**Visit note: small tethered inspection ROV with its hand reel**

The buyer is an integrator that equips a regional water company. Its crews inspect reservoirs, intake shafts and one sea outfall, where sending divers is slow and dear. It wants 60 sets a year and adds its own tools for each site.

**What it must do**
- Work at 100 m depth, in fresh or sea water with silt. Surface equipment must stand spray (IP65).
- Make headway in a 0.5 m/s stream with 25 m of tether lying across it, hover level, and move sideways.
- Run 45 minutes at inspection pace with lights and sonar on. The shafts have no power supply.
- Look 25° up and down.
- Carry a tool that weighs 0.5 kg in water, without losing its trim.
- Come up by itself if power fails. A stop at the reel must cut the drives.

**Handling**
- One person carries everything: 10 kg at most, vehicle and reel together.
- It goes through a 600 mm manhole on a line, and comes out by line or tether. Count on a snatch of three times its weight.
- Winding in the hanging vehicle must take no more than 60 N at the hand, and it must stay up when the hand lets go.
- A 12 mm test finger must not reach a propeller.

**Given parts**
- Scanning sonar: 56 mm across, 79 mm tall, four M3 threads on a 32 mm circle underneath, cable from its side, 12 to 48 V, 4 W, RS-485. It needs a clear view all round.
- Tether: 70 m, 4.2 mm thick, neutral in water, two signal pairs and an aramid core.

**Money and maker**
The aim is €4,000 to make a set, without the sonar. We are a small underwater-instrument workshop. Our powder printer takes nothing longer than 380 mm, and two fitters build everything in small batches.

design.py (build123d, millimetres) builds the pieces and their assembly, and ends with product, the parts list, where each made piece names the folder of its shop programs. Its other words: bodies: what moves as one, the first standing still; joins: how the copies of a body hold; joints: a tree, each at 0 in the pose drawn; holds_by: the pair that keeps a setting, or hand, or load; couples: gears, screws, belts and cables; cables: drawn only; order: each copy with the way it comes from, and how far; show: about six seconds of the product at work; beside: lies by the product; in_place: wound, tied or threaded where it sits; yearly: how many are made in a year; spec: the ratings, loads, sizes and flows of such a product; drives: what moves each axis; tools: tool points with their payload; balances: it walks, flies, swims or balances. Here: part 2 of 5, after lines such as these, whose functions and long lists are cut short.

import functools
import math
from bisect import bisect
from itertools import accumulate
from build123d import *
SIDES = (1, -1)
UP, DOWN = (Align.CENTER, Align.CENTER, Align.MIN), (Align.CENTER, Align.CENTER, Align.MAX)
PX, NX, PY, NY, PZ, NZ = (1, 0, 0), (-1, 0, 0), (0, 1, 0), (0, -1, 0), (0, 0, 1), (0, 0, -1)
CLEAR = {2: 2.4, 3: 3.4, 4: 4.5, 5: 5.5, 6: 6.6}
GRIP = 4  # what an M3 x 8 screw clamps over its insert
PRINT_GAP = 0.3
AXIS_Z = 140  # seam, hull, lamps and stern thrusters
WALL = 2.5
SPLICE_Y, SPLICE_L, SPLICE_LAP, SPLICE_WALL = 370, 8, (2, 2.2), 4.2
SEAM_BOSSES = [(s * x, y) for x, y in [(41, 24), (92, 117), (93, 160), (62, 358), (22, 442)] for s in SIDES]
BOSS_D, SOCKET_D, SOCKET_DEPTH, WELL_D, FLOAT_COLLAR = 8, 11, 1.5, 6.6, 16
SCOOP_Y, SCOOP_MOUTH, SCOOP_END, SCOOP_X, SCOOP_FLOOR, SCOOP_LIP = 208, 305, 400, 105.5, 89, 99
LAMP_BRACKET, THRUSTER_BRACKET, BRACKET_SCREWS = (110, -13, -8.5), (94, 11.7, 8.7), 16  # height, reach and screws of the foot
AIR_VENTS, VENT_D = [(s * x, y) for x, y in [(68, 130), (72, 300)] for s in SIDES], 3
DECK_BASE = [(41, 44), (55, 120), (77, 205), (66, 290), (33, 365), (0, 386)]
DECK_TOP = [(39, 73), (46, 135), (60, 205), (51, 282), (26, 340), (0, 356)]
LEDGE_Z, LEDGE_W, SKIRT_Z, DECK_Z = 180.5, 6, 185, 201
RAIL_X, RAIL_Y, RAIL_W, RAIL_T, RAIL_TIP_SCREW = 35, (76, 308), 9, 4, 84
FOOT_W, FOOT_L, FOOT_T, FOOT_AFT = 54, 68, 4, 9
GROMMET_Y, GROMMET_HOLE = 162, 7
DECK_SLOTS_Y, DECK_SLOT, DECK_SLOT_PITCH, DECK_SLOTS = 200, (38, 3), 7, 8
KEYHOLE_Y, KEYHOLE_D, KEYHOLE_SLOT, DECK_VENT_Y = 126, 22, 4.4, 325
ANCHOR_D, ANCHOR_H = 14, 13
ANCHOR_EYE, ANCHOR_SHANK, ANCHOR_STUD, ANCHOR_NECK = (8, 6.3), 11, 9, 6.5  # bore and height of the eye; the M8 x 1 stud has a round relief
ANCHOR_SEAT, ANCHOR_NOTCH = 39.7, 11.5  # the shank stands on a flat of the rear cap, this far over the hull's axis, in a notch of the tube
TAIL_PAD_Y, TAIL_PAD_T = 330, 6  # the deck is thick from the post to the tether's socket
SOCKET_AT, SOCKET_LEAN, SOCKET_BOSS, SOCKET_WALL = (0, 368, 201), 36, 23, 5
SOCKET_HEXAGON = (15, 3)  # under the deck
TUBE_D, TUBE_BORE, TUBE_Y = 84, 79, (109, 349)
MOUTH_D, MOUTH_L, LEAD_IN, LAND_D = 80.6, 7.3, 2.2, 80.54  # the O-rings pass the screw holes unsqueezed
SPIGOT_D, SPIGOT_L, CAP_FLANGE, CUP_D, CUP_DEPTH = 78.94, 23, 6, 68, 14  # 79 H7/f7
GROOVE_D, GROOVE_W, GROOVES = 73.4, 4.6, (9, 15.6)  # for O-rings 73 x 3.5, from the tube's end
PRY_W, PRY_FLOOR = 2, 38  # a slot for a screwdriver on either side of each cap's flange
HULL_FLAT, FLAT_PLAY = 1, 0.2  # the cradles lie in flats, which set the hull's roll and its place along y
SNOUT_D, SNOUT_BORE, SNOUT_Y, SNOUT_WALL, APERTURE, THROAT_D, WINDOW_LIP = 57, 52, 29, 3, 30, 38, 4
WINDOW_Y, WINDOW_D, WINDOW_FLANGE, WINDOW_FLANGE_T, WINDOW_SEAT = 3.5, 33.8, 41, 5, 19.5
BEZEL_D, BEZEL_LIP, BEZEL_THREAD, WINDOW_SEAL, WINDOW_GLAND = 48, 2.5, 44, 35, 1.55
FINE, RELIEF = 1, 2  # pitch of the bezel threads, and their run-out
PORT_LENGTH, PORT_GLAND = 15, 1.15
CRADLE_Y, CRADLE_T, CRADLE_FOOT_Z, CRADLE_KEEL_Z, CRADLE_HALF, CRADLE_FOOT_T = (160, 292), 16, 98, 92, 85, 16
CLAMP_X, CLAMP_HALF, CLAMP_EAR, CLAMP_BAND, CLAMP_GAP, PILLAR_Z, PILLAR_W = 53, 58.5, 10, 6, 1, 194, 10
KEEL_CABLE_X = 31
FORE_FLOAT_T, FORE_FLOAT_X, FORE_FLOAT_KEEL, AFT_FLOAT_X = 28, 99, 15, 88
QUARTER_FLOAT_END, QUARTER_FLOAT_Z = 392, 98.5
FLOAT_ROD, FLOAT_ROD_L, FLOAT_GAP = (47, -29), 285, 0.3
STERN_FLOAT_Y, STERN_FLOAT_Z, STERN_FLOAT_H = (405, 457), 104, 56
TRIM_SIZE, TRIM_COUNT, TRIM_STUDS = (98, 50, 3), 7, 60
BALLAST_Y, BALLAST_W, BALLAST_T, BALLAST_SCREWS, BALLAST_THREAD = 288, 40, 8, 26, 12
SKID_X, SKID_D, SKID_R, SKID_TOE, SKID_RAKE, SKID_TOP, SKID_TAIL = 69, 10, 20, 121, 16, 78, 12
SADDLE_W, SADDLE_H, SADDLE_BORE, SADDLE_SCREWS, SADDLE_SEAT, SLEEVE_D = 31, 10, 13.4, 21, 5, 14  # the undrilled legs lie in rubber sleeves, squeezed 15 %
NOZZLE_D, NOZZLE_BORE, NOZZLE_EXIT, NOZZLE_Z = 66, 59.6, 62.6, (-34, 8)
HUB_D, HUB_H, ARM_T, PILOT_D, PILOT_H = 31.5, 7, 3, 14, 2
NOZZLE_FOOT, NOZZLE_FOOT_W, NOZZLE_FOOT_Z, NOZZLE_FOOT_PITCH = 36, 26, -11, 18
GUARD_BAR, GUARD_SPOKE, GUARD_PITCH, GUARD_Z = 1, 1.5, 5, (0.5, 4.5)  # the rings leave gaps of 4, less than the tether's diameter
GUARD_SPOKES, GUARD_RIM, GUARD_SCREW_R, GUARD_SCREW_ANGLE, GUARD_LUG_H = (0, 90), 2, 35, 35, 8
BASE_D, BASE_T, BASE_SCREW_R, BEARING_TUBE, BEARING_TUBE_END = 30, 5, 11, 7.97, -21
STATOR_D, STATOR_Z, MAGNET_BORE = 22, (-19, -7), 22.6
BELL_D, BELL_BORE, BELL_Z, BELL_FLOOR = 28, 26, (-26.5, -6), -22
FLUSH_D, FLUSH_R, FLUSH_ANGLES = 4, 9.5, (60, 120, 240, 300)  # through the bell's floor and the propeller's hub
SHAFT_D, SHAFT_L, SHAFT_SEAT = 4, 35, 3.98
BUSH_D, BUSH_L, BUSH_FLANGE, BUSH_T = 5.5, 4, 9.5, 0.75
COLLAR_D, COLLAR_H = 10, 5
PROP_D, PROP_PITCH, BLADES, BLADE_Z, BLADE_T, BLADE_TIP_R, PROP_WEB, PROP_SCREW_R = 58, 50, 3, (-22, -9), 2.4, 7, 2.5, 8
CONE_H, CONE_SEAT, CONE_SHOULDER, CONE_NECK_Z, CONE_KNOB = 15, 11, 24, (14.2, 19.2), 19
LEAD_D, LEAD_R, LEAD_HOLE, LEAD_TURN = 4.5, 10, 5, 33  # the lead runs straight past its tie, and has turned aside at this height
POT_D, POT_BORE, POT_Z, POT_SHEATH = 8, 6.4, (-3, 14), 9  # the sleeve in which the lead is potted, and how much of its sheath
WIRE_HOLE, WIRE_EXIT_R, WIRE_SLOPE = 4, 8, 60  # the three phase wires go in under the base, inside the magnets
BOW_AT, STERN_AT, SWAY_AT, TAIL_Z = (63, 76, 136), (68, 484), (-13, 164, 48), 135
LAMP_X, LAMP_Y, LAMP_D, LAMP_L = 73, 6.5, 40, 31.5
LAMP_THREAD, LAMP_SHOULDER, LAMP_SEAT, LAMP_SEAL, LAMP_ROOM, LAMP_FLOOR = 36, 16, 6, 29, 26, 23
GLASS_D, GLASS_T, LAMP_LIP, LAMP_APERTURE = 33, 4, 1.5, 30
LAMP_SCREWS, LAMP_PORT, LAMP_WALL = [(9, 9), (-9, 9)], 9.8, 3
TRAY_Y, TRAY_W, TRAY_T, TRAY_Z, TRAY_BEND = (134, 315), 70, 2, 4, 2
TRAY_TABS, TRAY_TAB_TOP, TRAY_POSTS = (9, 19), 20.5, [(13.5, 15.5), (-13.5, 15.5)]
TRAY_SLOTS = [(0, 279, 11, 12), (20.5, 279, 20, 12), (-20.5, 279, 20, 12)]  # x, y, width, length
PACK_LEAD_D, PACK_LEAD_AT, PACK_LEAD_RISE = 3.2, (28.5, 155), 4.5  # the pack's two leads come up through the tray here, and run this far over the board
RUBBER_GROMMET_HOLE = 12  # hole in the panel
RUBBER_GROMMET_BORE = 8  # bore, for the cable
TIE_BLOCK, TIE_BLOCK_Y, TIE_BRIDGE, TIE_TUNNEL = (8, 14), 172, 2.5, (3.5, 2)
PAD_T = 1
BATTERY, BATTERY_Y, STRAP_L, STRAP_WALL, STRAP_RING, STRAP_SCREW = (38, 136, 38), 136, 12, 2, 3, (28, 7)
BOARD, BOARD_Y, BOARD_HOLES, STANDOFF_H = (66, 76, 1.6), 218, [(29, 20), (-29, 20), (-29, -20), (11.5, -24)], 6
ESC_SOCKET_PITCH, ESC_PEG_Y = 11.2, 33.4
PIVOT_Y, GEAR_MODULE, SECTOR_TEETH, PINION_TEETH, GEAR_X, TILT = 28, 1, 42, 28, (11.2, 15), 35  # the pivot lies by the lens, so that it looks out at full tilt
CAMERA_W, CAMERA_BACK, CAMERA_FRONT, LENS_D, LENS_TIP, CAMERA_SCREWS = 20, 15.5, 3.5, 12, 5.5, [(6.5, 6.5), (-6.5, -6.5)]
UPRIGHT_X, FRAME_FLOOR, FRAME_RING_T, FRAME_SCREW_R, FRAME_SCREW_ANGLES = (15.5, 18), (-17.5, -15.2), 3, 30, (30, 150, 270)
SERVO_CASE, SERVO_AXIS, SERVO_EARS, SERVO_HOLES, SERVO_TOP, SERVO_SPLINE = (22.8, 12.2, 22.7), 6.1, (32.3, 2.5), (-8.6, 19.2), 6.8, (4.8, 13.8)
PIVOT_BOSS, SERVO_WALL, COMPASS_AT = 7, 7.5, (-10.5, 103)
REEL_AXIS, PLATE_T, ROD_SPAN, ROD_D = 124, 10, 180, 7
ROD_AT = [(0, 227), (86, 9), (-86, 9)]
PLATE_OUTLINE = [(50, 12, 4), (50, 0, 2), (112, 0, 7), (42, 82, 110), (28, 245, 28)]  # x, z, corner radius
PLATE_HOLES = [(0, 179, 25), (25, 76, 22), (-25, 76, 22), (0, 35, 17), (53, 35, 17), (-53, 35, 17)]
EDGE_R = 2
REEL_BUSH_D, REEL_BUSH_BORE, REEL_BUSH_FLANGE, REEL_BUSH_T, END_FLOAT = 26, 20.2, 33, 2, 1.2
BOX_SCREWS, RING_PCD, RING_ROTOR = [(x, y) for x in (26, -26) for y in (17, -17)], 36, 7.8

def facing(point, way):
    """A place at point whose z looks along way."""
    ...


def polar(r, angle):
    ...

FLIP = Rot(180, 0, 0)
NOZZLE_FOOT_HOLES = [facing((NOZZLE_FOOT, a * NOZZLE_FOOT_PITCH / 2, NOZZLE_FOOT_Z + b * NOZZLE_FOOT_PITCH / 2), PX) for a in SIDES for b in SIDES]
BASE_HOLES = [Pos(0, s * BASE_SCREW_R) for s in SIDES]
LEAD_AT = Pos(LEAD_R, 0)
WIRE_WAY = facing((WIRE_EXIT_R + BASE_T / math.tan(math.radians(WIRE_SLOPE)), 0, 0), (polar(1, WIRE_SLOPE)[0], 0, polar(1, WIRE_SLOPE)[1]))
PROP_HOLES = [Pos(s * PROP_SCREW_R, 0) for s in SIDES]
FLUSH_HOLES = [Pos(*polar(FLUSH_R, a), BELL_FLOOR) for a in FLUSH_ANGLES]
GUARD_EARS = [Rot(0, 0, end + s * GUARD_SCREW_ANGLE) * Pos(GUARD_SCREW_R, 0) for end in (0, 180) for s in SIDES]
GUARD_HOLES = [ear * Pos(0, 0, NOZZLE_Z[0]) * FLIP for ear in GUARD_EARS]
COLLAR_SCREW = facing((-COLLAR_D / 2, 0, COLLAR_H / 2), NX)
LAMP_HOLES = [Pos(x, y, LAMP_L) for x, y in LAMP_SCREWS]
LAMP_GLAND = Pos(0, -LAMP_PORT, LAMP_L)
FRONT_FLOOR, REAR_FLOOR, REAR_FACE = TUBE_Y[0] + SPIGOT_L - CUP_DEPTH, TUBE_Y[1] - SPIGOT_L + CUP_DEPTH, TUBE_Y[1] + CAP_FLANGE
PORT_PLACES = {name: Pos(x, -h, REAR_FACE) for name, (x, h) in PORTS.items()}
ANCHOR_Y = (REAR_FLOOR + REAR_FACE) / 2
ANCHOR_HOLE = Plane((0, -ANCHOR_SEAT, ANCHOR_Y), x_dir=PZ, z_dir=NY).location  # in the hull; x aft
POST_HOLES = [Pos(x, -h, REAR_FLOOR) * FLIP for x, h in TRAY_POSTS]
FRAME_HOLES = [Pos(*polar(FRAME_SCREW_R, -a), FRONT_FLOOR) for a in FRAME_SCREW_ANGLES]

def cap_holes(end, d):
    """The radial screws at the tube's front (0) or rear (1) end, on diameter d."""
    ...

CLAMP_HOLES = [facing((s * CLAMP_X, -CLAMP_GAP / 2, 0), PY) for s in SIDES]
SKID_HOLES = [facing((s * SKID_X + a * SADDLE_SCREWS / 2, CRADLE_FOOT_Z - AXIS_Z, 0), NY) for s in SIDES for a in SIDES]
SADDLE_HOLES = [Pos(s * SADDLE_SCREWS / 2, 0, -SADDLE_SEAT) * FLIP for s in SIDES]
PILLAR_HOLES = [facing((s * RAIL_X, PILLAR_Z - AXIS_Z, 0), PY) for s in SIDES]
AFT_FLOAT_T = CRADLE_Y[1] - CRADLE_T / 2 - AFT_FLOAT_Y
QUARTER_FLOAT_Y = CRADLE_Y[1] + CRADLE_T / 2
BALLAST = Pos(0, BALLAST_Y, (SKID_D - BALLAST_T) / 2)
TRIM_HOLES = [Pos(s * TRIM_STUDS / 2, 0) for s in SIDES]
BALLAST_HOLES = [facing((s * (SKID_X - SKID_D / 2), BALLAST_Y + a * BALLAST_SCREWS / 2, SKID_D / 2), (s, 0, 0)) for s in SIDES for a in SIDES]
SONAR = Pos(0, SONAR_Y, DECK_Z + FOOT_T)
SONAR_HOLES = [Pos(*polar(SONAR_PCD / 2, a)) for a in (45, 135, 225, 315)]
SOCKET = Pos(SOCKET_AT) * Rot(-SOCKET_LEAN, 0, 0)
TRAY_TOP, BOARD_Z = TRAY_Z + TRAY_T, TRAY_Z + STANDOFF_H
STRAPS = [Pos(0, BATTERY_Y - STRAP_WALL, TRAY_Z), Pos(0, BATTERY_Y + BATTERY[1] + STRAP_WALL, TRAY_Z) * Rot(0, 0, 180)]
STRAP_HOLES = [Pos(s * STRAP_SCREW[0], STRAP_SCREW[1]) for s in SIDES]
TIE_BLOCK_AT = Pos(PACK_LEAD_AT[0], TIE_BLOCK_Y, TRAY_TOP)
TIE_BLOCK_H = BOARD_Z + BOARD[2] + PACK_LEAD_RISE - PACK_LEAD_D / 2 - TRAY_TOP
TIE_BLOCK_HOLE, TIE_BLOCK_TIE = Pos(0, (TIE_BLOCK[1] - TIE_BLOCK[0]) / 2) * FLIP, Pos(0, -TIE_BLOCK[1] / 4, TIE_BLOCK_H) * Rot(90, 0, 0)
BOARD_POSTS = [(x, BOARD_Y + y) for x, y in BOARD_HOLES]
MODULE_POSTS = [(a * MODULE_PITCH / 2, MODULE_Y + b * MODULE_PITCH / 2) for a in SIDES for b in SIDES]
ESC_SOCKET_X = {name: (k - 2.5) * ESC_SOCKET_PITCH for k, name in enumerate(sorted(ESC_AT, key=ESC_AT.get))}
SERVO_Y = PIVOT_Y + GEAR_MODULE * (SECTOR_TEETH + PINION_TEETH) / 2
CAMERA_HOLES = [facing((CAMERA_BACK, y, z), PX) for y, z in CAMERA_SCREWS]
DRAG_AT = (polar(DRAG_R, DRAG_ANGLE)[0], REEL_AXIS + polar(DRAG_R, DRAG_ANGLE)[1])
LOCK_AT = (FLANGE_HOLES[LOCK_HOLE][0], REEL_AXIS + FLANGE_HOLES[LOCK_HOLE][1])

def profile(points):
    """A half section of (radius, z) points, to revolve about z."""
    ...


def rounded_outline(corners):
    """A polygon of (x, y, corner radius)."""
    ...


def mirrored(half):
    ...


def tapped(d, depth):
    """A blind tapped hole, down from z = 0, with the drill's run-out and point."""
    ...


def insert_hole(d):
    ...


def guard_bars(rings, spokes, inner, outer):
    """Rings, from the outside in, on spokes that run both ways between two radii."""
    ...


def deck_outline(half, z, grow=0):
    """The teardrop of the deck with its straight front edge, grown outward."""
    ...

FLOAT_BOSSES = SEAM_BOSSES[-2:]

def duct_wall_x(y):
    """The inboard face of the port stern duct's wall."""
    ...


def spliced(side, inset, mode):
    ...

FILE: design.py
def make_lower_stern():
    return spliced(-1, SPLICE_LAP[1], Mode.INTERSECT)


def bracket(width, thickness, height, foot, holes, foot_hole):
    """An angle that stands on z = 0: its seat is the plane y = 0, its foot reaches to y = foot"""
    with BuildPart() as angle:
        with BuildSketch(Plane.XZ):
            add(rounded_outline(mirrored([(width / 2, 0, 0), (width / 2, height, 3)])))
            with Locations(*holes):
                Circle(CLEAR[3] / 2, mode=Mode.SUBTRACT)
        extrude(amount=-thickness)
        with Locations((0, foot / 2)):
            Box(width, abs(foot), GRIP, align=UP)
        with BuildSketch(Plane.YZ):
            Polygon((thickness / 2, GRIP), (foot, GRIP), (thickness / 2, GRIP + (height / 2 if foot > 0 else 5)), align=None)
        extrude(amount=1.5, both=True)
        with Locations(*[(s * BRACKET_SCREWS / 2, foot_hole) for s in SIDES]):
            Cylinder(CLEAR[3] / 2, 2 * GRIP + 1, mode=Mode.SUBTRACT)
    return angle.part


def make_lamp_bracket():
    z, foot, foot_hole = LAMP_BRACKET
    return bracket(NOZZLE_FOOT_W + 1, LAMP_WALL, AXIS_Z - 4 - z, foot, [(x, AXIS_Z - y - z) for x, y in LAMP_SCREWS], foot_hole)


def make_thruster_bracket():
    z, foot, foot_hole = THRUSTER_BRACKET
    middle = BOW_AT[2] + NOZZLE_FOOT_Z - z
    return bracket(NOZZLE_FOOT_W, GRIP, middle + NOZZLE_FOOT_W / 2, foot, [(a * NOZZLE_FOOT_PITCH / 2, middle + b * NOZZLE_FOOT_PITCH / 2) for a in SIDES for b in SIDES], foot_hole)


def make_deck():
    with BuildPart() as hollow:
        loft([deck_outline(DECK_BASE, LEDGE_Z - 1, -3), deck_outline(DECK_BASE, SKIRT_Z - 1, -3), deck_outline(DECK_TOP, DECK_Z - WALL)], ruled=True)
        with Locations((0, TAIL_PAD_Y, DECK_Z)):
            Box(2 * DECK_BASE[2][0], DECK_BASE[-1][1] - TAIL_PAD_Y, TAIL_PAD_T, align=(Align.CENTER, Align.MIN, Align.MAX), mode=Mode.SUBTRACT)
    with BuildPart() as deck:
        loft([deck_outline(DECK_BASE, LEDGE_Z), deck_outline(DECK_BASE, SKIRT_Z), deck_outline(DECK_TOP, DECK_Z - 2, 4), deck_outline(DECK_TOP, DECK_Z - 0.5, 2), deck_outline(DECK_TOP, DECK_Z, 0.5)], ruled=True)
        with Locations(SOCKET):
            Cylinder(SOCKET_BOSS / 2, 14, align=DOWN)
        add(hollow.part, mode=Mode.SUBTRACT)
        with Locations(SOCKET):
            Cylinder(SOCKET_BOSS / 2, SOCKET_WALL + SOCKET_HEXAGON[1], align=DOWN)
            Cylinder(6.15, 30, mode=Mode.SUBTRACT)  # M12 panel socket
            with Locations((0, 0, -SOCKET_WALL - SOCKET_HEXAGON[1])):
                Cylinder(9.2, 14, align=DOWN, mode=Mode.SUBTRACT)
        with BuildSketch(Plane(SOCKET).offset(-SOCKET_WALL)):  # the socket's hexagon can't turn in this pocket
            RegularPolygon((SOCKET_HEXAGON[0] + PRINT_GAP) / 2, 6, major_radius=False)
        extrude(amount=-SOCKET_HEXAGON[1] - 1, mode=Mode.SUBTRACT)
        with Locations(*[(s * RAIL_X, y, PILLAR_Z) for s in SIDES for y in CRADLE_Y]):
            Cylinder(PILLAR_W / 2, DECK_Z - PILLAR_Z - 1, align=UP)
            Cylinder(CLEAR[3] / 2, 20, mode=Mode.SUBTRACT)
        with Locations(*[(s * RAIL_X, RAIL_TIP_SCREW, DECK_Z) for s in SIDES]):
            with Locations((0, 0, -1)):
                Cylinder(BOSS_D / 2, 6, align=DOWN)
            add(insert_hole(3), mode=Mode.SUBTRACT)
        with Locations(*[SONAR * hole for hole in SONAR_HOLES]):
            Hole(CLEAR[3] / 2, 10)
        with Locations((0, GROMMET_Y, DECK_Z)):
            Hole(GROMMET_HOLE / 2, 5)
        with BuildSketch(Plane.XY.offset(DECK_Z)):  # the sonar's plug passes under the foot, and air leaves by slot and vent
            with Locations((0, KEYHOLE_Y)):
                Circle(KEYHOLE_D / 2)
                Rectangle(KEYHOLE_SLOT, GROMMET_Y - KEYHOLE_Y, align=(Align.CENTER, Align.MIN))
            with Locations((0, DECK_VENT_Y)):
                Circle(VENT_D / 2)
        extrude(amount=-WALL - 1, mode=Mode.SUBTRACT)
        with BuildSketch(Plane.XY.offset(DECK_Z)):  # the vent between the rails
            with Locations((0, DECK_SLOTS_Y)):
                with GridLocations(0, DECK_SLOT_PITCH, 1, DECK_SLOTS):
                    SlotOverall(*DECK_SLOT)
        extrude(amount=-WALL - 1, mode=Mode.SUBTRACT)
        with Locations((0, ANCHOR_Y, DECK_Z)):
            Cylinder(ANCHOR_SHANK / 2 + PRINT_GAP, DECK_Z - SKIRT_Z, align=DOWN, mode=Mode.SUBTRACT)
            Cylinder(ANCHOR_D / 2 + PRINT_GAP, ANCHOR_H, align=UP, mode=Mode.SUBTRACT)
    return deck.part


RAIL_END_HOLES = [RAIL_TIP_SCREW, CRADLE_Y[1]]
COUNTERSINK = {3: 6.8, 4: 9, 5: 11.3}  # ISO 10642


def rail_outline():
    with BuildSketch() as outline:
        with Locations((0, sum(RAIL_Y) / 2)):
            SlotOverall(RAIL_Y[1] - RAIL_Y[0], RAIL_W, rotation=90)
    return outline.sketch


def make_rail():
    with BuildPart() as rail:
        extrude(rail_outline(), amount=RAIL_T)
        with Locations(*[(0, y, RAIL_T) for y in RAIL_END_HOLES]):
            Hole(CLEAR[3] / 2)
        with Locations((0, CRADLE_Y[0], RAIL_T)):
            CounterSinkHole(CLEAR[3] / 2, COUNTERSINK[3] / 2, counter_sink_angle=90)
    return rail.part


def sonar_foot_outline():
    with BuildSketch() as outline:
        with Locations((0, FOOT_AFT)):
            RectangleRounded(FOOT_W, FOOT_L, 22)
        with Locations(*SONAR_HOLES):
            Circle(CLEAR[4] / 2, mode=Mode.SUBTRACT)
    return outline.sketch


def make_sonar_foot():
    with BuildPart() as foot:
        extrude(sonar_foot_outline(), amount=FOOT_T)
    return foot.part


ANCHOR_FOOT = AXIS_Z + ANCHOR_SEAT - DECK_Z
ANCHOR_TIP, ANCHOR_RELIEF = ANCHOR_FOOT - ANCHOR_STUD, ((ANCHOR_NECK + RELIEF) / 2, ANCHOR_FOOT - RELIEF / 2)  # the relief's centre
ANCHOR = [(3.3, ANCHOR_TIP), (4, ANCHOR_TIP + 0.7), (4, ANCHOR_RELIEF[1]), (ANCHOR_RELIEF[0], ANCHOR_FOOT), (ANCHOR_SHANK / 2, ANCHOR_FOOT), (ANCHOR_SHANK / 2, 0),
          (ANCHOR_D / 2, 0), (ANCHOR_D / 2, ANCHOR_H - 2), (ANCHOR_D / 2 - 2, ANCHOR_H)]
ANCHOR_EYE_AT = facing((ANCHOR_D / 2, 0, ANCHOR_EYE[1]), PX)


def make_anchor_post():
    """A closed eye for the lifting line. It screws into the hull, and its head holds the deck's tail down against the tether.

    The hanging vehicle pulls 50 degrees off the post: 180 N bend its foot with 3.8 N m. Tightened to 4 N m, the shank takes that on its flat seat;
    slack, the neck alone bears it at 145 MPa.
    """
    with BuildPart() as post:
        with BuildSketch(Plane.XZ):
            Polygon((0, ANCHOR_TIP), *ANCHOR, (0, ANCHOR_H), align=None)
            with Locations(ANCHOR_RELIEF):
                Circle(RELIEF / 2, mode=Mode.SUBTRACT)
        revolve(axis=Axis.Z)
        with Locations(ANCHOR_EYE_AT):
            Hole(ANCHOR_EYE[0] / 2)
    return post.part


SKID_LEG = (SKID_TOP - SKID_D / 2) * math.tan(math.radians(SKID_RAKE))
SKID_HEEL = sum(CRADLE_Y) - SKID_TOE
SKID_PATH = [(0, CRADLE_Y[0] + SKID_TAIL, SKID_TOP), (0, SKID_TOE - SKID_LEG, SKID_TOP), (0, SKID_TOE, SKID_D / 2), (0, SKID_HEEL, SKID_D / 2), (0, SKID_HEEL + SKID_LEG, SKID_TOP), (0, CRADLE_Y[1] - SKID_TAIL, SKID_TOP)]
SKID_CROSS_HOLES = [Pos(SKID_D - SKID_X, 0) * hole for hole in BALLAST_HOLES[:2]]


def make_skid():
    with BuildPart() as skid:
        with BuildLine() as path:
            FilletPolyline(*SKID_PATH, radius=SKID_R)
        with BuildSketch(Plane(SKID_PATH[0], z_dir=NY)):
            Circle(SKID_D / 2)
        sweep(path=path.line)
        with Locations(*SKID_CROSS_HOLES):
            Hole(CLEAR[4] / 2, SKID_D + 1)
    return skid.part


def make_skid_clamp():
    """Holds a skid's leg up in the belly's saddle"""
    with BuildPart() as clamp:
        Box(SADDLE_W, CRADLE_T, SADDLE_H, align=DOWN)
        fillet(clamp.edges().filter_by(Axis.Y).group_by(Axis.Z)[0], 1)
        Cylinder(SADDLE_BORE / 2, CRADLE_T, rotation=(90, 0, 0), mode=Mode.SUBTRACT)
        with Locations(*SADDLE_HOLES):
            Hole(CLEAR[4] / 2)
            Cylinder(3.8, SADDLE_H, align=UP, mode=Mode.SUBTRACT)
    return clamp.part


BALLAST_ENDS = [BALLAST.inverse() * hole for hole in BALLAST_HOLES]


def ballast_outline():
    with BuildSketch() as outline:
        RectangleRounded(2 * SKID_X - SKID_D, BALLAST_W, 2)
    return outline.sketch


def make_ballast_bar():
    """Carries the trim weights or a tool on two studs, and ties the skids together against a knock from the side"""
    with BuildPart() as bar:
        extrude(ballast_outline(), amount=BALLAST_T)
        with Locations(*BALLAST_ENDS):
            add(tapped(4, BALLAST_THREAD), mode=Mode.SUBTRACT)
        with Locations(*[hole * FLIP for hole in TRIM_HOLES]):
            CounterSinkHole(2.5, COUNTERSINK[5] / 2, counter_sink_angle=90)  # M5
    return bar.part


def trim_outline():
    with BuildSketch() as outline:
        RectangleRounded(*TRIM_SIZE[:2], 8)
        with Locations(*TRIM_HOLES):
            Circle(CLEAR[5] / 2, mode=Mode.SUBTRACT)
    return outline.sketch


def make_trim_weight():
    """0.1 kg in water"""
    with BuildPart() as weight:
        extrude(trim_outline(), amount=TRIM_SIZE[2])
    return weight.part


# Pressure hull

def spigot(end):
    """The outside of a cap from its flange to its tip, with both O-ring grooves."""
    y, s, r = TUBE_Y[end], SIDES[end], SPIGOT_D / 2
    grooves = [p for g in GROOVES for p in ((r, g), (GROOVE_D / 2, g), (GROOVE_D / 2, g + GROOVE_W), (r, g + GROOVE_W))]
    points = [(TUBE_D / 2 - 0.5, -CAP_FLANGE), (TUBE_D / 2, 0.5 - CAP_FLANGE), (TUBE_D / 2, 0), (LAND_D / 2, 0), (LAND_D / 2, MOUTH_L - 0.5), (r, MOUTH_L + 0.3), *grooves, (r, SPIGOT_L - 1.5), (r - 0.5, SPIGOT_L)]
    return [(radius, y + s * depth) for radius, depth in points]


def tube_seat(end):
    y, s = TUBE_Y[end], SIDES[end]
    return [(r, y + s * depth) for r, depth in [(MOUTH_D / 2 + 0.3, 0), (MOUTH_D / 2, 0.8), (MOUTH_D / 2, MOUTH_L), (TUBE_BORE / 2, MOUTH_L + LEAD_IN)]]


def anchor_notch():
    """Open aft; its floor is the anchor post's seat."""
    with BuildPart() as notch:
        with BuildSketch(Plane(ANCHOR_HOLE)):
            SlotCenterPoint((CAP_FLANGE, 0), (0, 0), ANCHOR_NOTCH)
        extrude(amount=TUBE_D / 2 - ANCHOR_SEAT + 1)
    return notch.part


def make_hull_tube():
    with BuildPart() as tube:
        revolve(profile([(TUBE_D / 2, TUBE_Y[0]), (TUBE_D / 2, TUBE_Y[1]), *tube_seat(1), *tube_seat(0)[::-1]]), Axis.Z)
        with Locations(*cap_holes(0, TUBE_D), *cap_holes(1, TUBE_D)):
            Hole(CLEAR[3] / 2, 5)
        add(anchor_notch(), mode=Mode.SUBTRACT)
        with Locations(*[(0, TUBE_D / 2, y) for y in CRADLE_Y]):
            Box(TUBE_D / 2, 2 * HULL_FLAT, CRADLE_T + FLAT_PLAY, mode=Mode.SUBTRACT)
    return tube.part


def pry_slots(end):
    with BuildPart() as slots:
        with Locations(*[(s * (PRY_FLOOR + 5), 0, TUBE_Y[end] - SIDES[end] * PRY_W / 2) for s in SIDES]):
            Box(10, TUBE_D, PRY_W)
    return slots.part


def threaded_nose(seat, seal, gland, thread, shoulder):
    """From the face that a window bears on: the O-ring's land, the bezel's thread and its relief."""
    root = thread / 2 - 0.8
    return [(seal / 2, seat), (seal / 2, seat + gland), (root, seat + gland), (thread / 2, seat + gland + 0.8), (thread / 2, shoulder - RELIEF), (root, shoulder - RELIEF), (root, shoulder)]


def bezel_bore(front, lip, aperture, pane, step, thread, back):
    """From the front: the aperture, the window's room, the relief and the thread."""
    return [(aperture / 2 + 0.8, front), (aperture / 2, front + 0.8), (aperture / 2, front + lip), (pane / 2, front + lip), (pane / 2, step), (thread / 2 + 0.2, step), (thread / 2 + 0.2, step + RELIEF), (thread / 2, step + RELIEF), (thread / 2, back)]


FRONT_CAP = [*threaded_nose(WINDOW_SEAT, WINDOW_SEAL, WINDOW_GLAND, BEZEL_THREAD, SNOUT_Y), (SNOUT_D / 2 - 1, SNOUT_Y), (SNOUT_D / 2, SNOUT_Y + 1), (SNOUT_D / 2, TUBE_Y[0] - CAP_FLANGE), *spigot(0)]
FRONT_CAP_BORE = [(APERTURE / 2, WINDOW_SEAT), (APERTURE / 2, WINDOW_SEAT + WINDOW_LIP), (THROAT_D / 2, WINDOW_SEAT + WINDOW_LIP), (THROAT_D / 2, SNOUT_Y + SNOUT_WALL), (SNOUT_BORE / 2, SNOUT_Y + SNOUT_WALL), (SNOUT_BORE / 2, FRONT_FLOOR - 0.5), (SNOUT_BORE / 2 + 0.5, FRONT_FLOOR), (CUP_D / 2, FRONT_FLOOR), (CUP_D / 2, TUBE_Y[0] + SPIGOT_L)]
CAP_THREAD = 7.2
POST_THREAD = 7.5
ANCHOR_THREAD = 10.5


def make_front_cap():
    with BuildPart() as cap:
        revolve(profile(FRONT_CAP + FRONT_CAP_BORE[::-1]), Axis.Z)
        with Locations(*cap_holes(0, LAND_D), *FRAME_HOLES):
            add(tapped(3, CAP_THREAD), mode=Mode.SUBTRACT)
        add(pry_slots(0), mode=Mode.SUBTRACT)
    return cap.part


REAR_CAP_BORE = [(0, REAR_FLOOR), (CUP_D / 2, REAR_FLOOR), (CUP_D / 2, TUBE_Y[1] - SPIGOT_L)]


def make_rear_cap():
    with BuildPart() as cap:
        revolve(profile([(0, REAR_FACE), *spigot(1), *REAR_CAP_BORE[::-1]]), Axis.Z)
        with Locations(*PORT_PLACES.values()):
            Hole(5, REAR_FACE - REAR_FLOOR + 1)  # M10 x 1.5 ports
        with Locations(*cap_holes(1, LAND_D)):
            add(tapped(3, CAP_THREAD), mode=Mode.SUBTRACT)
        with Locations(*POST_HOLES):
            add(tapped(3, POST_THREAD), mode=Mode.SUBTRACT)
        add(anchor_notch(), mode=Mode.SUBTRACT)
        with Locations(ANCHOR_HOLE):
            add(tapped(8, ANCHOR_THREAD), mode=Mode.SUBTRACT)
        add(pry_slots(1), mode=Mode.SUBTRACT)
    return cap.part


WINDOW_STEP = WINDOW_SEAT - WINDOW_FLANGE_T
WINDOW = [(WINDOW_D / 2 - 0.5, WINDOW_Y), (WINDOW_D / 2, WINDOW_Y + 0.5), (WINDOW_D / 2, WINDOW_STEP), (WINDOW_FLANGE / 2 - 0.5, WINDOW_STEP), (WINDOW_FLANGE / 2, WINDOW_STEP + 0.5), (WINDOW_FLANGE / 2, WINDOW_SEAT)]
BEZEL_Y = WINDOW_STEP - BEZEL_LIP
WINDOW_BEZEL = [(BEZEL_D / 2 - 1.5, BEZEL_Y), (BEZEL_D / 2, BEZEL_Y + 1.5), (BEZEL_D / 2, SNOUT_Y - 0.5)]
WINDOW_BEZEL_BORE = bezel_bore(BEZEL_Y, BEZEL_LIP, WINDOW_D + 0.8, WINDOW_FLANGE + 0.3, WINDOW_SEAT + WINDOW_GLAND - 0.3, BEZEL_THREAD, SNOUT_Y - 0.5)


def make_window():
    with BuildPart() as window:
        revolve(profile([(0, WINDOW_Y), *WINDOW, (0, WINDOW_SEAT)]), Axis.Z)
    return window.part


def make_window_bezel():
    with BuildPart() as bezel:
        revolve(profile(WINDOW_BEZEL + WINDOW_BEZEL_BORE[::-1]), Axis.Z)
    return bezel.part


def cradle_outline():
    top, foot, keel, ear = -CLAMP_GAP / 2, CRADLE_FOOT_Z - AXIS_Z, CRADLE_KEEL_Z - AXIS_Z, CLAMP_HALF
    half = [(KEEL_CABLE_X - 5, keel, 1), (KEEL_CABLE_X - 5, foot + 4, 4.5), (KEEL_CABLE_X + 5, foot + 4, 4.5), (KEEL_CABLE_X + 8, foot, 1), (CRADLE_HALF, foot, 2), (CRADLE_HALF, foot + CRADLE_FOOT_T, 2), (ear, foot + CRADLE_FOOT_T, 5), (ear, top, 1)]
    with BuildSketch() as outline:
        add(rounded_outline(mirrored(half)))
        Circle(TUBE_D / 2, mode=Mode.SUBTRACT)
        with Locations((0, HULL_FLAT - TUBE_D / 2)):
            Rectangle(TUBE_D / 2, 2 * HULL_FLAT, align=(Align.CENTER, Align.MAX))
        with Locations(*[(s * FLOAT_ROD[0], FLOAT_ROD[1]) for s in SIDES]):
            Circle(CLEAR[4] / 2, mode=Mode.SUBTRACT)
    return outline.sketch


CRADLE_THREAD = 11.2


def make_cradle():
    with BuildPart() as cradle:
        extrude(cradle_outline(), amount=CRADLE_T / 2, both=True)
        with Locations(*CLAMP_HOLES, *SKID_HOLES):
            add(tapped(4, CRADLE_THREAD), mode=Mode.SUBTRACT)
    return cradle.part


def clamp_outline():
    low, top, band, ear = CLAMP_GAP / 2, PILLAR_Z - AXIS_Z, TUBE_D / 2 + CLAMP_BAND, CLAMP_HALF
    inner, outer = RAIL_X - PILLAR_W / 2, RAIL_X + PILLAR_W / 2
    half = [(ear, low, 1), (ear, low + CLAMP_EAR, 1), (CLAMP_X - 8, low + CLAMP_EAR, 3.5), (CLAMP_X - 8, band / 2, 4), (outer, band - 12, 6), (outer, top, 1), (inner, top, 1), (inner, band - 6, 4.5), (inner / 2, band - 1.5, 20), (0, band + 0.5, 40)]
    with BuildSketch() as outline:
        add(rounded_outline(half + mirrored(half[:-1])[len(half) - 1:]))
        Circle(TUBE_D / 2, mode=Mode.SUBTRACT)
    return outline.sketch


def make_clamp():
    with BuildPart() as clamp:
        extrude(clamp_outline(), amount=CRADLE_T / 2, both=True)
        with Locations(*CLAMP_HOLES):
            Hole(CLEAR[4] / 2, CLAMP_EAR + 2)
        with Locations(*PILLAR_HOLES):
            add(tapped(3, CRADLE_THREAD), mode=Mode.SUBTRACT)
    return clamp.part


FLOAT_TOP, FLOAT_KEEL, FLOAT_SPINE, FLOAT_HUMP = LEDGE_Z - WALL - AXIS_Z - 0.5, KEEL_CABLE_X + 4, 22.5, 57
FORE_FLOAT = [(FLOAT_SPINE, 20, 0), (FLOAT_SPINE, FLOAT_HUMP, 3), (44, FLOAT_HUMP, 3), (44, FLOAT_TOP, 6.5), (FORE_FLOAT_X, FLOAT_TOP, 7), (FORE_FLOAT_X, -28, 8), (87, -42.5, 8), (72, -45.6, 20), (FORE_FLOAT_KEEL, -44.4, 2), (FORE_FLOAT_KEEL, -10, 0)]
AFT_FLOAT = [(FLOAT_SPINE, 20, 0), (FLOAT_SPINE, FLOAT_HUMP, 3), (53, FLOAT_HUMP, 6), (53, FLOAT_TOP, 8.5), (AFT_FLOAT_X, FLOAT_TOP, 3), (AFT_FLOAT_X, -41.5, 3), (68, -46.5, 20), (FLOAT_KEEL, -47.5, 3), (FLOAT_KEEL, -10, 0)]
WAIST_X, WAIST_Z = (CLAMP_X - 8 + FLOAT_GAP, CLAMP_HALF + FLOAT_GAP, AFT_FLOAT_X - 2), (CRADLE_FOOT_Z + CRADLE_FOOT_T + 5 - AXIS_Z, CLAMP_EAR + 7)
WAIST_FLOAT = [(WAIST_X[1], WAIST_Z[0], 1), (WAIST_X[1], WAIST_Z[1], 4.2), (WAIST_X[0], WAIST_Z[1], 1), (WAIST_X[0], FLOAT_TOP, 1), (WAIST_X[2], FLOAT_TOP, 3), (WAIST_X[2], WAIST_Z[0], 1)]


def float_outline(corners):
    """A slice that fills the flank between hull and fairing."""
    with BuildSketch() as outline:
        add(rounded_outline(corners))
        Circle(TUBE_D / 2 + FLOAT_GAP, mode=Mode.SUBTRACT)
        with Locations(FLOAT_ROD):
            Circle(CLEAR[4] / 2, mode=Mode.SUBTRACT)
    return outline.sketch


def make_fore_float():
    with BuildPart() as block:
        extrude(float_outline(FORE_FLOAT), amount=FORE_FLOAT_T / 2, both=True)
    return block.part


def make_aft_float():
    with BuildPart() as block:
        extrude(float_outline(AFT_FLOAT), amount=AFT_FLOAT_T / 2, both=True)
    return block.part


def make_waist_float():
    """Fills the flank beside a cradle."""
    with BuildPart() as block:
        extrude(rounded_outline(WAIST_FLOAT), amount=CRADLE_T / 2, both=True)
    return block.part


QUARTER_FLOAT_H = AXIS_Z + FLOAT_TOP - QUARTER_FLOAT_Z
QUARTER_ROD_HOLES = [facing((FLOAT_ROD[0], QUARTER_FLOAT_END, s * (AXIS_Z + FLOAT_ROD[1] - QUARTER_FLOAT_Z - QUARTER_FLOAT_H / 2)), PY) for s in SIDES]  # two, so that it fits either flank


def quarter_float_outline():
    """In plan, between the hull and the stern duct."""
    hull, plugs, step = TUBE_D / 2 + FLOAT_GAP, FLOAT_KEEL + 1.5, REAR_FACE + 12
    corners = [(hull, QUARTER_FLOAT_Y, 1), (AFT_FLOAT_X - 2, QUARTER_FLOAT_Y, 2), (AFT_FLOAT_X - 2, SCOOP_MOUTH, 0), (duct_wall_x(QUARTER_FLOAT_END) - 1, QUARTER_FLOAT_END, 2), (plugs, QUARTER_FLOAT_END, 2), (plugs, step, 2), (hull, REAR_FACE + 2, 10)]
    with BuildSketch() as outline:
        add(rounded_outline(corners))
        with Locations(Pos(SEAM_BOSSES[6]) * Pos(10, 0)):
            SlotCenterToCenter(14, 18, mode=Mode.SUBTRACT)
    return outline.sketch


def make_quarter_float():
    with BuildPart() as block:
        extrude(quarter_float_outline(), amount=QUARTER_FLOAT_H / 2, both=True)
        with Locations(*QUARTER_ROD_HOLES):
            Hole(CLEAR[4] / 2)
    return block.part


def stern_float_outline():
    """In plan, between the tail thruster's lead and the stern duct."""
    front, back = STERN_FLOAT_Y
    with BuildSketch() as outline:
        add(rounded_outline([(3.5, front, 2), (duct_wall_x(front) - 1, front, 2), (duct_wall_x(back) - 1, back, 2), (3.5, back, 2)]))
        with Locations(FLOAT_BOSSES[0]):
            Circle(SOCKET_D / 2 + 0.5, mode=Mode.SUBTRACT)
    return outline.sketch


def make_stern_float():
    with BuildPart() as block:
        extrude(stern_float_outline(), amount=STERN_FLOAT_H / 2, both=True)
    return block.part


# Thruster

def lead_slot(width, z0, z1):
    """Open to the side, so that the nose cone goes on past the lead."""
    with BuildPart() as slot:
        with BuildSketch(Plane.XY.offset(z0)):
            SlotCenterPoint((HUB_D / 2, 0), (LEAD_R, 0), width)
        extrude(amount=z1 - z0)
    return slot.part


def make_nozzle():
    low, high = NOZZLE_Z
    bore, outer = NOZZLE_BORE / 2, NOZZLE_D / 2
    with BuildPart() as nozzle:
        with BuildSketch(Plane.XZ):
            with BuildLine():
                Polyline((outer, -16), (outer, high - 1), (outer - 1, high))
                ThreePointArc((outer - 1, high), (bore + 0.6, high - 2), (bore, high - 5))  # bell mouth
                Polyline((bore, high - 5), (bore, low), (NOZZLE_EXIT / 2, low))
                TangentArc((outer, -16), (NOZZLE_EXIT / 2, low), tangent=(0, -1))
            make_face()
        revolve(axis=Axis.Z)
        with Locations((NOZZLE_FOOT - 4, 0, NOZZLE_FOOT_Z)):
            Box(8, NOZZLE_FOOT_W, NOZZLE_FOOT_W)
        with Locations((0, 0, high - 5)):
            Cylinder(bore, high - low, align=DOWN, mode=Mode.SUBTRACT)
        Cylinder(HUB_D / 2, HUB_H, align=UP)
        for angle in (45, 135):
            with BuildSketch(Plane((0, 0, HUB_H / 2 - 0.5), x_dir=PZ, z_dir=(*polar(1, angle), 0))):
                SlotOverall(HUB_H - 1.5, ARM_T)
            extrude(amount=bore + 1.8, both=True)
        Hole(PILOT_D / 2 + 0.1, HUB_H + 1)
        with Locations(*BASE_HOLES):
            Hole(CLEAR[3] / 2, HUB_H + 1)
        with Locations(LEAD_AT):  # it opens into the pilot's hole, through which the lead's plug goes
            Hole((POT_D + PRINT_GAP) / 2, HUB_H + 1)
        with Locations(*NOZZLE_FOOT_HOLES):
            add(insert_hole(3), mode=Mode.SUBTRACT)
    return nozzle.part


GUARD_RINGS = [(NOZZLE_BORE + GUARD_BAR) / 2 - k * GUARD_PITCH for k in range(1, 6)]

def guard_ears():
    with BuildSketch() as ears:
        with Locations(*[ear * Pos(-BOSS_D / 4, 0) for ear in GUARD_EARS]):
            SlotCenterToCenter(BOSS_D / 2, BOSS_D)
        Circle(NOZZLE_BORE / 2 + 0.5, mode=Mode.SUBTRACT)
    return ears.sketch


def make_guarded_nozzle():
    """For the sway and the tail thruster: rings across the inlet keep tether and fingers out, and four lugs take the outlet's guard."""
    with BuildPart() as nozzle:
        add(make_nozzle())
        extrude(Pos(0, 0, GUARD_Z[0]) * guard_bars(GUARD_RINGS[:2], GUARD_SPOKES, HUB_D / 2 - 0.5, NOZZLE_BORE / 2 + 1), amount=GUARD_Z[1] - GUARD_Z[0], dir=PZ)
        extrude(Pos(0, 0, NOZZLE_Z[0]) * guard_ears(), amount=GUARD_LUG_H, dir=PZ)
        with Locations(*GUARD_HOLES):
            add(insert_hole(3), mode=Mode.SUBTRACT)
    return nozzle.part


def make_outlet_guard():
    """It comes off for the propeller and the motor."""
    bore = NOZZLE_BORE / 2
    with BuildPart() as guard:
        with BuildSketch(Plane.XY.offset(NOZZLE_Z[0])):
            Circle(bore + GUARD_RIM)
            Circle(bore, mode=Mode.SUBTRACT)
            add(guard_bars(GUARD_RINGS, (GUARD_SCREW_ANGLE, 90, -GUARD_SCREW_ANGLE), GUARD_RINGS[-1], bore + 1))
            add(guard_ears())
        extrude(amount=-GRIP)
        with Locations(*GUARD_HOLES):
            Hole(CLEAR[3] / 2, GRIP + 1)
    return guard.part


def make_nose_cone():
    """The lead is tied to its neck, which also shuts the potting sleeve in."""
    (low, high), neck, top = CONE_NECK_Z, LEAD_R - LEAD_D / 2, HUB_H + CONE_H
    with BuildPart() as cone:
        with BuildSketch(Plane.XZ):
            with BuildLine():
                shoulder = TangentArc((HUB_D / 2, HUB_H), (CONE_SHOULDER / 2, low), tangent=(0, 1))
                knob = TangentArc((0, top), (CONE_KNOB / 2, high + 1), tangent=(1, 0))
                Polyline(shoulder @ 1, (neck, low), (neck, high), (CONE_KNOB / 2, high), knob @ 1)
                Polyline(knob @ 0, (0, HUB_H - PILOT_H), (PILOT_D / 2 - 0.1, HUB_H - PILOT_H), (PILOT_D / 2 - 0.1, HUB_H), shoulder @ 0)
            make_face()
        revolve(axis=Axis.Z)
        Cylinder(COLLAR_D / 2 + 0.8, HUB_H + 6, align=UP, mode=Mode.SUBTRACT)
        Box(LEAD_R, LEAD_HOLE, HUB_H + 6, align=(Align.MIN, Align.CENTER, Align.MIN), mode=Mode.SUBTRACT)
        with Locations(*BASE_HOLES):
            Hole(CLEAR[3] / 2, 30)
            with Locations((0, 0, CONE_SEAT)):
                Cylinder(3, CONE_H, align=UP, mode=Mode.SUBTRACT)
        add([lead_slot(POT_D + PRINT_GAP, 0, low), lead_slot(LEAD_HOLE, high, top)], mode=Mode.SUBTRACT)
    return cone.part


MOTOR_BASE = [(BEARING_TUBE / 2 - 0.3, BEARING_TUBE_END), (BEARING_TUBE / 2, BEARING_TUBE_END + 0.5), (BEARING_TUBE / 2, STATOR_Z[1]), (5, STATOR_Z[1]), (5, -BASE_T), (BASE_D / 2, -BASE_T), (BASE_D / 2, 0), (PILOT_D / 2, 0), (PILOT_D / 2, PILOT_H - 0.5), (PILOT_D / 2 - 0.5, PILOT_H)]
WIRE_DEPTH = 7.3


def make_motor_base():
    with BuildPart() as base:
        revolve(profile([(BUSH_D / 2, BEARING_TUBE_END), *MOTOR_BASE, (BUSH_D / 2, PILOT_H)]), Axis.Z)
        with Locations(*BASE_HOLES):
            Hole(1.5, BASE_T + 1)  # M3
        with Locations(LEAD_AT):  # seat of the potting sleeve
            Hole(POT_D / 2, -POT_Z[0])
        with Locations(WIRE_WAY):
            Hole(WIRE_HOLE / 2, WIRE_DEPTH)
    return base.part


POT_SEAT = POT_D - 0.05  # bonded into the base
POT = [(POT_SEAT / 2 - 0.3, POT_Z[0]), (POT_SEAT / 2, POT_Z[0] + 0.3), (POT_SEAT / 2, POT_Z[1])]


def make_potting_sleeve():
    """Holds the three sleeved splices in its lower 8 mm and two diameters of the lead's sheath above them, all in one pour of epoxy. The epoxy is left out"""
    with BuildPart() as sleeve:
        revolve(profile([(POT_BORE / 2, POT_Z[0]), *POT, (POT_BORE / 2, POT_Z[1])]), Axis.Z)
    return sleeve.part


BELL = [(BELL_D / 2 - 0.5, BELL_Z[0]), (BELL_D / 2, BELL_Z[0] + 0.5), (BELL_D / 2, BELL_Z[1])]
BELL_ROOM = [(SHAFT_SEAT / 2, BELL_FLOOR), (BELL_BORE / 2 - 1, BELL_FLOOR), (BELL_BORE / 2 - 1, STATOR_Z[0]), (BELL_BORE / 2, STATOR_Z[0]), (BELL_BORE / 2, BELL_Z[1] - 0.5), (BELL_BORE / 2 + 0.3, BELL_Z[1])]


def make_rotor_bell():
    """Coated with epoxy against sea water. Water and silt run out through its floor, and a hose flushes it there."""
    with BuildPart() as bell:
        revolve(profile([(SHAFT_SEAT / 2, BELL_Z[0]), *BELL, *BELL_ROOM[::-1]]), Axis.Z)
        with Locations(*[Pos(0, 0, BELL_FLOOR) * hole for hole in PROP_HOLES]):
            Hole(1.5, 6)  # M3
        with Locations(*FLUSH_HOLES):
            Hole(FLUSH_D / 2, 6)
    return bell.part


COLLAR = [(COLLAR_D / 2 - 0.3, 0), (COLLAR_D / 2, 0.3), (COLLAR_D / 2, COLLAR_H - 0.3), (COLLAR_D / 2 - 0.3, COLLAR_H)]
COLLAR_BORE = SHAFT_D + 0.03


def make_collar():
    with BuildPart() as collar:
        revolve(profile([(COLLAR_BORE / 2, 0), *COLLAR, (COLLAR_BORE / 2, COLLAR_H)]), Axis.Z)
        with Locations(COLLAR_SCREW):
            Hole(1.5, COLLAR_D / 2)  # M3
    return collar.part


def propeller(hand):
    """Three helicoid blades on a hub that slips over the rotor bell."""
    low, high = BLADE_Z
    half = 180 * BLADE_T / PROP_PITCH
    root, tip = BELL_D / 2 + 0.8, PROP_D / 2 + 1
    section = Face(Wire.make_polygon([(*polar(r, a), low) for r, a in ((root, -half * 1.3), (tip, -half * 0.8), (tip, half * 0.8), (root, half * 1.3))]))
    span = hand * 360 * (high - low) / PROP_PITCH
    with BuildPart() as blade:
        with BuildSketch(Plane.XY.offset(low - 1)) as plan:
            Circle(PROP_D / 2)
            Polygon((0, 0), *[polar(PROP_D, k * span / 2) for k in range(3)[::hand]], align=None, mode=Mode.INTERSECT)
            fillet(plan.vertices().sort_by_distance((0, 0, 0))[-2:], BLADE_TIP_R)
        extrude(amount=high - low + 2)
        add(Solid.extrude_linear_with_rotation(section, (0, 0, low), (0, 0, high - low), span), mode=Mode.INTERSECT)
    with BuildPart() as prop:
        with Locations((0, 0, BELL_Z[1])):
            Cylinder(HUB_D / 2, BELL_Z[1] - NOZZLE_Z[0] - 1, align=DOWN)
        fillet(prop.edges().group_by(Axis.Z)[0], 4)
        with PolarLocations(0, BLADES):
            add(blade.part)
        with Locations((0, 0, BELL_Z[0])):
            Cylinder(BELL_D / 2 + 0.15, 30, align=UP, mode=Mode.SUBTRACT)
            with Locations(*PROP_HOLES):
                Hole(CLEAR[3] / 2, 8)
                with Locations((0, 0, -PROP_WEB)):
                    Cylinder(3.2, 8, align=DOWN, mode=Mode.SUBTRACT)
        with Locations(*FLUSH_HOLES):
            Hole(FLUSH_D / 2, BELL_FLOOR - NOZZLE_Z[0])
    return prop.part


def make_right_propeller():
    return propeller(1)


def make_left_propeller():
    return propeller(-1)


# Lamp

LAMP_BODY = [*threaded_nose(LAMP_SEAT, LAMP_SEAL, PORT_GLAND, LAMP_THREAD, LAMP_SHOULDER), (LAMP_D / 2, LAMP_SHOULDER), (LAMP_D / 2, LAMP_L - 1), (LAMP_D / 2 - 1, LAMP_L)]
LAMP_BODY_BORE = [(LAMP_ROOM / 2, LAMP_SEAT), (LAMP_ROOM / 2, LAMP_FLOOR), (0, LAMP_FLOOR)]
LAMP_BEZEL = [(LAMP_D / 2 - 1, 0), (LAMP_D / 2, 1), (LAMP_D / 2, LAMP_SHOULDER - 0.5)]
LAMP_BEZEL_BORE = bezel_bore(0, LAMP_LIP, LAMP_APERTURE, GLASS_D + 0.6, LAMP_SEAT + PORT_GLAND - 0.3, LAMP_THREAD, LAMP_SHOULDER - 0.5)
LAMP_SCREW_THREAD = 6


def make_lamp_body():
    with BuildPart() as body:
        revolve(profile([*LAMP_BODY, (0, LAMP_L), *LAMP_BODY_BORE[::-1]]), Axis.Z)
        with Locations(*LAMP_HOLES):
            add(tapped(3, LAMP_SCREW_THREAD), mode=Mode.SUBTRACT)
        with Locations(LAMP_GLAND):
            Hole(3, LAMP_L - LAMP_FLOOR + 1)  # M6 penetrator port
    return body.part


def make_lamp_bezel():
    with BuildPart() as bezel:
        revolve(profile(LAMP_BEZEL + LAMP_BEZEL_BORE[::-1]), Axis.Z)
    return bezel.part


# Inside the hull

TRAY_BEND_Y = TRAY_Y[1] - TRAY_T - TRAY_BEND
STANDOFF_HOLE = 4.2


def tray_floor():
    """The flat of the tray up to the bend of its two tabs."""
    (inner, outer), end = TRAY_TABS, TRAY_BEND_Y - 1
    with BuildSketch() as floor:
        add(rounded_outline(mirrored([(TRAY_W / 2, TRAY_Y[0], 3), (TRAY_W / 2, end, 2), (outer, end, 0), (outer, TRAY_BEND_Y, 0), (inner, TRAY_BEND_Y, 0), (inner, end, 0)])))
        for x, y, *size in TRAY_SLOTS:
            with Locations((x, y)):
                RectangleRounded(*size, 3, mode=Mode.SUBTRACT)
        with Locations(PACK_LEAD_AT):  # open to the edge, so that the leads go in with their grommet and plug on
            Circle(RUBBER_GROMMET_HOLE / 2, mode=Mode.SUBTRACT)
            Rectangle(RUBBER_GROMMET_HOLE, RUBBER_GROMMET_BORE, align=(Align.MIN, Align.CENTER), mode=Mode.SUBTRACT)
        with Locations(*BOARD_POSTS, *MODULE_POSTS):
            Circle(STANDOFF_HOLE / 2, mode=Mode.SUBTRACT)
        with Locations(*[tuple(place.position)[:2] for place in (TIE_BLOCK_AT * TIE_BLOCK_HOLE, *[strap * hole for strap in STRAPS for hole in STRAP_HOLES])]):
            Circle(CLEAR[3] / 2, mode=Mode.SUBTRACT)
    return floor.sketch


def tray_tabs(low, lift=0):
    """Both tabs from the height low; lift moves their tops and holes."""
    inner, outer = TRAY_TABS
    with BuildSketch() as tabs:
        for s in SIDES:
            add(rounded_outline([(s * inner, low, 0), (s * outer, low, 0), (s * outer, TRAY_TAB_TOP + lift, 3), (s * inner, TRAY_TAB_TOP + lift, 3)][::s]))
        with Locations(*[(x, h + lift) for x, h in TRAY_POSTS]):
            Circle(CLEAR[3] / 2, mode=Mode.SUBTRACT)
    return tabs.sketch


def make_tray():
    inner, outer = TRAY_TABS
    with BuildPart() as tray:
        extrude(Pos(0, 0, TRAY_Z) * tray_floor(), amount=TRAY_T)
        with BuildSketch(Plane.XZ.offset(-TRAY_BEND_Y)):
            with Locations(*[(s * (inner + outer) / 2, TRAY_Z + TRAY_T / 2) for s in SIDES]):
                Rectangle(outer - inner, TRAY_T)
        revolve(axis=Axis((0, TRAY_BEND_Y, TRAY_TOP + TRAY_BEND), PX), revolution_arc=90)
        with BuildSketch(Plane.XZ.offset(-TRAY_Y[1])):
            add(tray_tabs(TRAY_TOP + TRAY_BEND))
        extrude(amount=TRAY_T)
    return tray.part


def battery_section(grow=0):
    with BuildSketch(Plane.XZ) as section:
        with Locations((0, -BATTERY[2] / 2 - PAD_T)):
            RectangleRounded(BATTERY[0] + 2 * grow, BATTERY[2] + 2 * grow, 9.5 + grow)
    return section.sketch


def battery_pad_outline():
    with BuildSketch() as outline:
        with Locations((0, BATTERY[1] / 2)):
            RectangleRounded(BATTERY[0], BATTERY[1] - 1, 2)
    return outline.sketch


def make_battery_pad():
    """Insulates the pack from the tray."""
    with BuildPart() as pad:
        extrude(battery_pad_outline(), amount=PAD_T)
    return pad.part


def make_battery_strap():
    """Holds one end of the pack under the tray. Its ring bears all round in the hull's bore, whichever way up the vehicle lies."""
    with BuildPart() as strap:
        with BuildSketch(Plane.XZ):
            with Locations((0, -TRAY_Z)):
                Circle(TUBE_BORE / 2 - 0.4)
            Rectangle(TUBE_D, TUBE_D, align=(Align.CENTER, Align.MAX), mode=Mode.INTERSECT)
            with Locations(*[(s * (STRAP_SCREW[0] - 0.5), -16) for s in SIDES]):
                SlotOverall(15, 9, rotation=90, mode=Mode.SUBTRACT)
        extrude(amount=-STRAP_L)
        with BuildSketch(Plane.XZ):
            with Locations((0, -TRAY_Z)):
                Circle(TUBE_BORE / 2 - 0.4)
                Circle(TUBE_BORE / 2 - 0.4 - STRAP_RING, mode=Mode.SUBTRACT)
        extrude(amount=-STRAP_WALL)
        extrude(Pos(0, STRAP_WALL) * battery_section(0.2), amount=STRAP_L, dir=PY, mode=Mode.SUBTRACT)
        with Locations((0, STRAP_WALL + STRAP_L / 2, 0)):
            Box(BATTERY[0] + 0.4, STRAP_L, 26, mode=Mode.SUBTRACT)
        with Locations(*STRAP_HOLES):
            add(insert_hole(3), mode=Mode.SUBTRACT)
    return strap.part


def make_tie_block():
    """The pack's leads are tied down on it, between the grommet and their plug."""
    with BuildPart() as block:
        Box(*TIE_BLOCK, TIE_BLOCK_H, align=UP)
        fillet(block.edges().filter_by(Axis.X).group_by(Axis.Z)[-1], 1)
        with Locations(TIE_BLOCK_TIE * Pos(0, -TIE_BRIDGE - TIE_TUNNEL[1] / 2)):
            Box(TIE_BLOCK[0], TIE_TUNNEL[1], TIE_TUNNEL[0], mode=Mode.SUBTRACT)
        with Locations(TIE_BLOCK_HOLE):
            add(insert_hole(3), mode=Mode.SUBTRACT)
    return block.part


def make_main_board():
    with BuildPart() as board:
        with BuildSketch():
            Rectangle(*BOARD[:2])
            with Locations(*BOARD_HOLES):
                Circle(1.6, mode=Mode.SUBTRACT)
            with Locations(*[(x, ESC_PEG_Y) for x in ESC_SOCKET_X.values()]):
                Circle(1.5, mode=Mode.SUBTRACT)  # pegs of the Micro-Fit 3.0 sockets
        extrude(amount=BOARD[2])
    return board.part


BACKLASH = 0.2  # off each gear's teeth


def gear_outline(teeth):
    """Involute teeth, 20 degrees, with a tooth on +x."""
    pitch, flank = GEAR_MODULE * teeth / 2, []
    base, root = pitch * math.cos(math.radians(20)), pitch - 1.25 * GEAR_MODULE
    involute = lambda r: math.tan(math.acos(min(base / r, 1))) - math.acos(min(base / r, 1))
    for r in (root, pitch - 0.7 * GEAR_MODULE, pitch - 0.2 * GEAR_MODULE, pitch + 0.4 * GEAR_MODULE, pitch + GEAR_MODULE):
        flank.append((r, math.degrees((math.pi * GEAR_MODULE / 2 - BACKLASH) / (2 * pitch) + involute(pitch) - involute(r))))
    with BuildSketch() as gear:
        with BuildLine():
            for k in range(teeth):
                rising, falling = [[polar(r, 360 * k / teeth + s * a) for r, a in flank] for s in (-1, 1)]
                Spline(*rising)
                Line(rising[-1], falling[-1])
                Spline(*falling)
                Line(falling[0], polar(root, 360 * (k + 1) / teeth - flank[0][1]))
        make_face()
    return gear.sketch


PIN_SEAT = 3.1  # the 3 mm pivot pins are bonded in


def make_camera_cradle():
    """About the tilt axis z; the lens looks along -x."""
    back, cheek = CAMERA_BACK + WALL, CAMERA_W / 2 + PRINT_GAP
    with BuildPart() as cradle:
        with BuildSketch():
            Circle(PIVOT_BOSS / 2)
            with Locations((back / 2, 0)):
                Rectangle(back, PIVOT_BOSS)
        extrude(amount=GEAR_X[1], both=True)
        Box(2 * CAMERA_BACK, CAMERA_W, 2 * cheek, mode=Mode.SUBTRACT)
        with Locations((CAMERA_BACK + WALL / 2, 0)):
            Box(WALL, CAMERA_W - 1, 2 * cheek + 0.8)
        with BuildSketch(Plane.XY.offset(GEAR_X[0])):
            add(gear_outline(SECTOR_TEETH))
            sector = 4.5 * 360 / SECTOR_TEETH
            Polygon((5, 0), polar(20, -sector), polar(40, -sector), polar(40, sector), polar(20, sector), align=None, mode=Mode.INTERSECT)  # cut back, so that it clears the front cap's throat at full tilt
        extrude(amount=GEAR_X[1] - GEAR_X[0])
        Hole(PIN_SEAT / 2)
        with Locations(*CAMERA_HOLES):
            Hole(CLEAR[2] / 2, WALL + 1)
        with Locations((back, 2, -3)):
            Box(2 * WALL + 1, 6, 7, mode=Mode.SUBTRACT)  # camera lead
    return cradle.part


PINION_WEB, PINION_SEAT = 1.2, 4.72  # reamed; the 21 teeth of the servo's spline bite into it


def make_tilt_pinion():
    with BuildPart() as pinion:
        extrude(Pos(0, 0, GEAR_X[0]) * gear_outline(PINION_TEETH), amount=SERVO_SPLINE[1] + PINION_WEB - GEAR_X[0], dir=PZ)
        Cylinder(PINION_SEAT / 2, SERVO_SPLINE[1], align=UP, mode=Mode.SUBTRACT)
        Hole(CLEAR[2] / 2, 20)
    return pinion.part


def make_camera_frame():
    (low, floor), (inner, wide), boss = FRAME_FLOOR, UPRIGHT_X, PIVOT_BOSS / 2
    front, first, last, end = PIVOT_Y + 10, SERVO_Y + SERVO_HOLES[0] - 3, SERVO_Y + SERVO_HOLES[1] + 3, FRONT_FLOOR + 1
    with BuildPart() as frame:
        with Locations(facing((0, FRONT_FLOOR, 0), PY)):
            Cylinder(CUP_D / 2 - 0.6, FRAME_RING_T, align=UP)
            Cylinder(SNOUT_BORE / 2 - 0.15, 3, align=DOWN)
            Cylinder(SNOUT_BORE / 2 - 3, 10, mode=Mode.SUBTRACT)
        with BuildSketch(Plane.XY.offset(low)):
            Polygon((-wide, front), (wide, front), (wide, first + 4), (9, first + 6), (9, SERVO_Y + 16), (wide, SERVO_Y + 30), (wide, end), (-wide, end), align=None)
            with Locations((0, first)):
                Rectangle(2 * inner, first, align=(Align.CENTER, Align.MAX), mode=Mode.SUBTRACT)  # the camera's tail swings through here
        extrude(amount=floor - low)
        for s in SIDES:
            with BuildSketch(Plane.YZ.offset(s * inner)):
                Polygon((PIVOT_Y, -boss), (PIVOT_Y + 5, -boss), (front, floor), (first + 1, floor), (front + 2, boss), (PIVOT_Y, boss), align=None)
                with Locations((PIVOT_Y, 0)):
                    Circle(boss)
                    Circle(1.65, mode=Mode.SUBTRACT)
            extrude(amount=s * (wide - inner))
        with BuildSketch(Plane.YZ):
            Polygon((last, floor), (FRONT_FLOOR - 4, floor), (last, 9), align=None)
        extrude(amount=-4.5)
        with BuildSketch(Plane.YZ):
            Polygon((first, floor), (last, floor), (last, 9), (first, 9), align=None)
            with Locations((SERVO_Y - SERVO_AXIS + SERVO_CASE[0] / 2, 0)):
                Rectangle(SERVO_CASE[0] + 0.5, SERVO_CASE[1] + 0.5, mode=Mode.SUBTRACT)
            with Locations(*[(SERVO_Y + y, 0) for y in SERVO_HOLES]):
                Circle(0.85, mode=Mode.SUBTRACT)
        extrude(amount=-SERVO_WALL)
        with Locations(*[Rot(-90, 0, 0) * hole for hole in FRAME_HOLES]):
            Hole(CLEAR[3] / 2, FRAME_RING_T + 1)
    return frame.part


# Reel

def plate_outline():
    with BuildSketch() as outline:
        add(rounded_outline(mirrored(PLATE_OUTLINE)))
    return outline.sketch


def reel_plate():
    with BuildPart() as plate:
        extrude(plate_outline(), amount=PLATE_T, dir=NZ)
        fillet(plate.edges().group_by(Axis.Z)[-1], EDGE_R - 0.01)
        for x, z, d in [*PLATE_HOLES, (0, REEL_AXIS, REEL_BUSH_D)]:
            with Locations((x, z)):
                Hole(d / 2)
        with Locations(*ROD_AT):
            Hole(ROD_D / 2)
    return plate.part


def make_crank_plate():
    return reel_plate()


BOX_PLATE_THREADS = [*[(x, REEL_AXIS + y, 4) for x, y in BOX_SCREWS], (*DRAG_AT, 5), (*LOCK_AT, 12)]
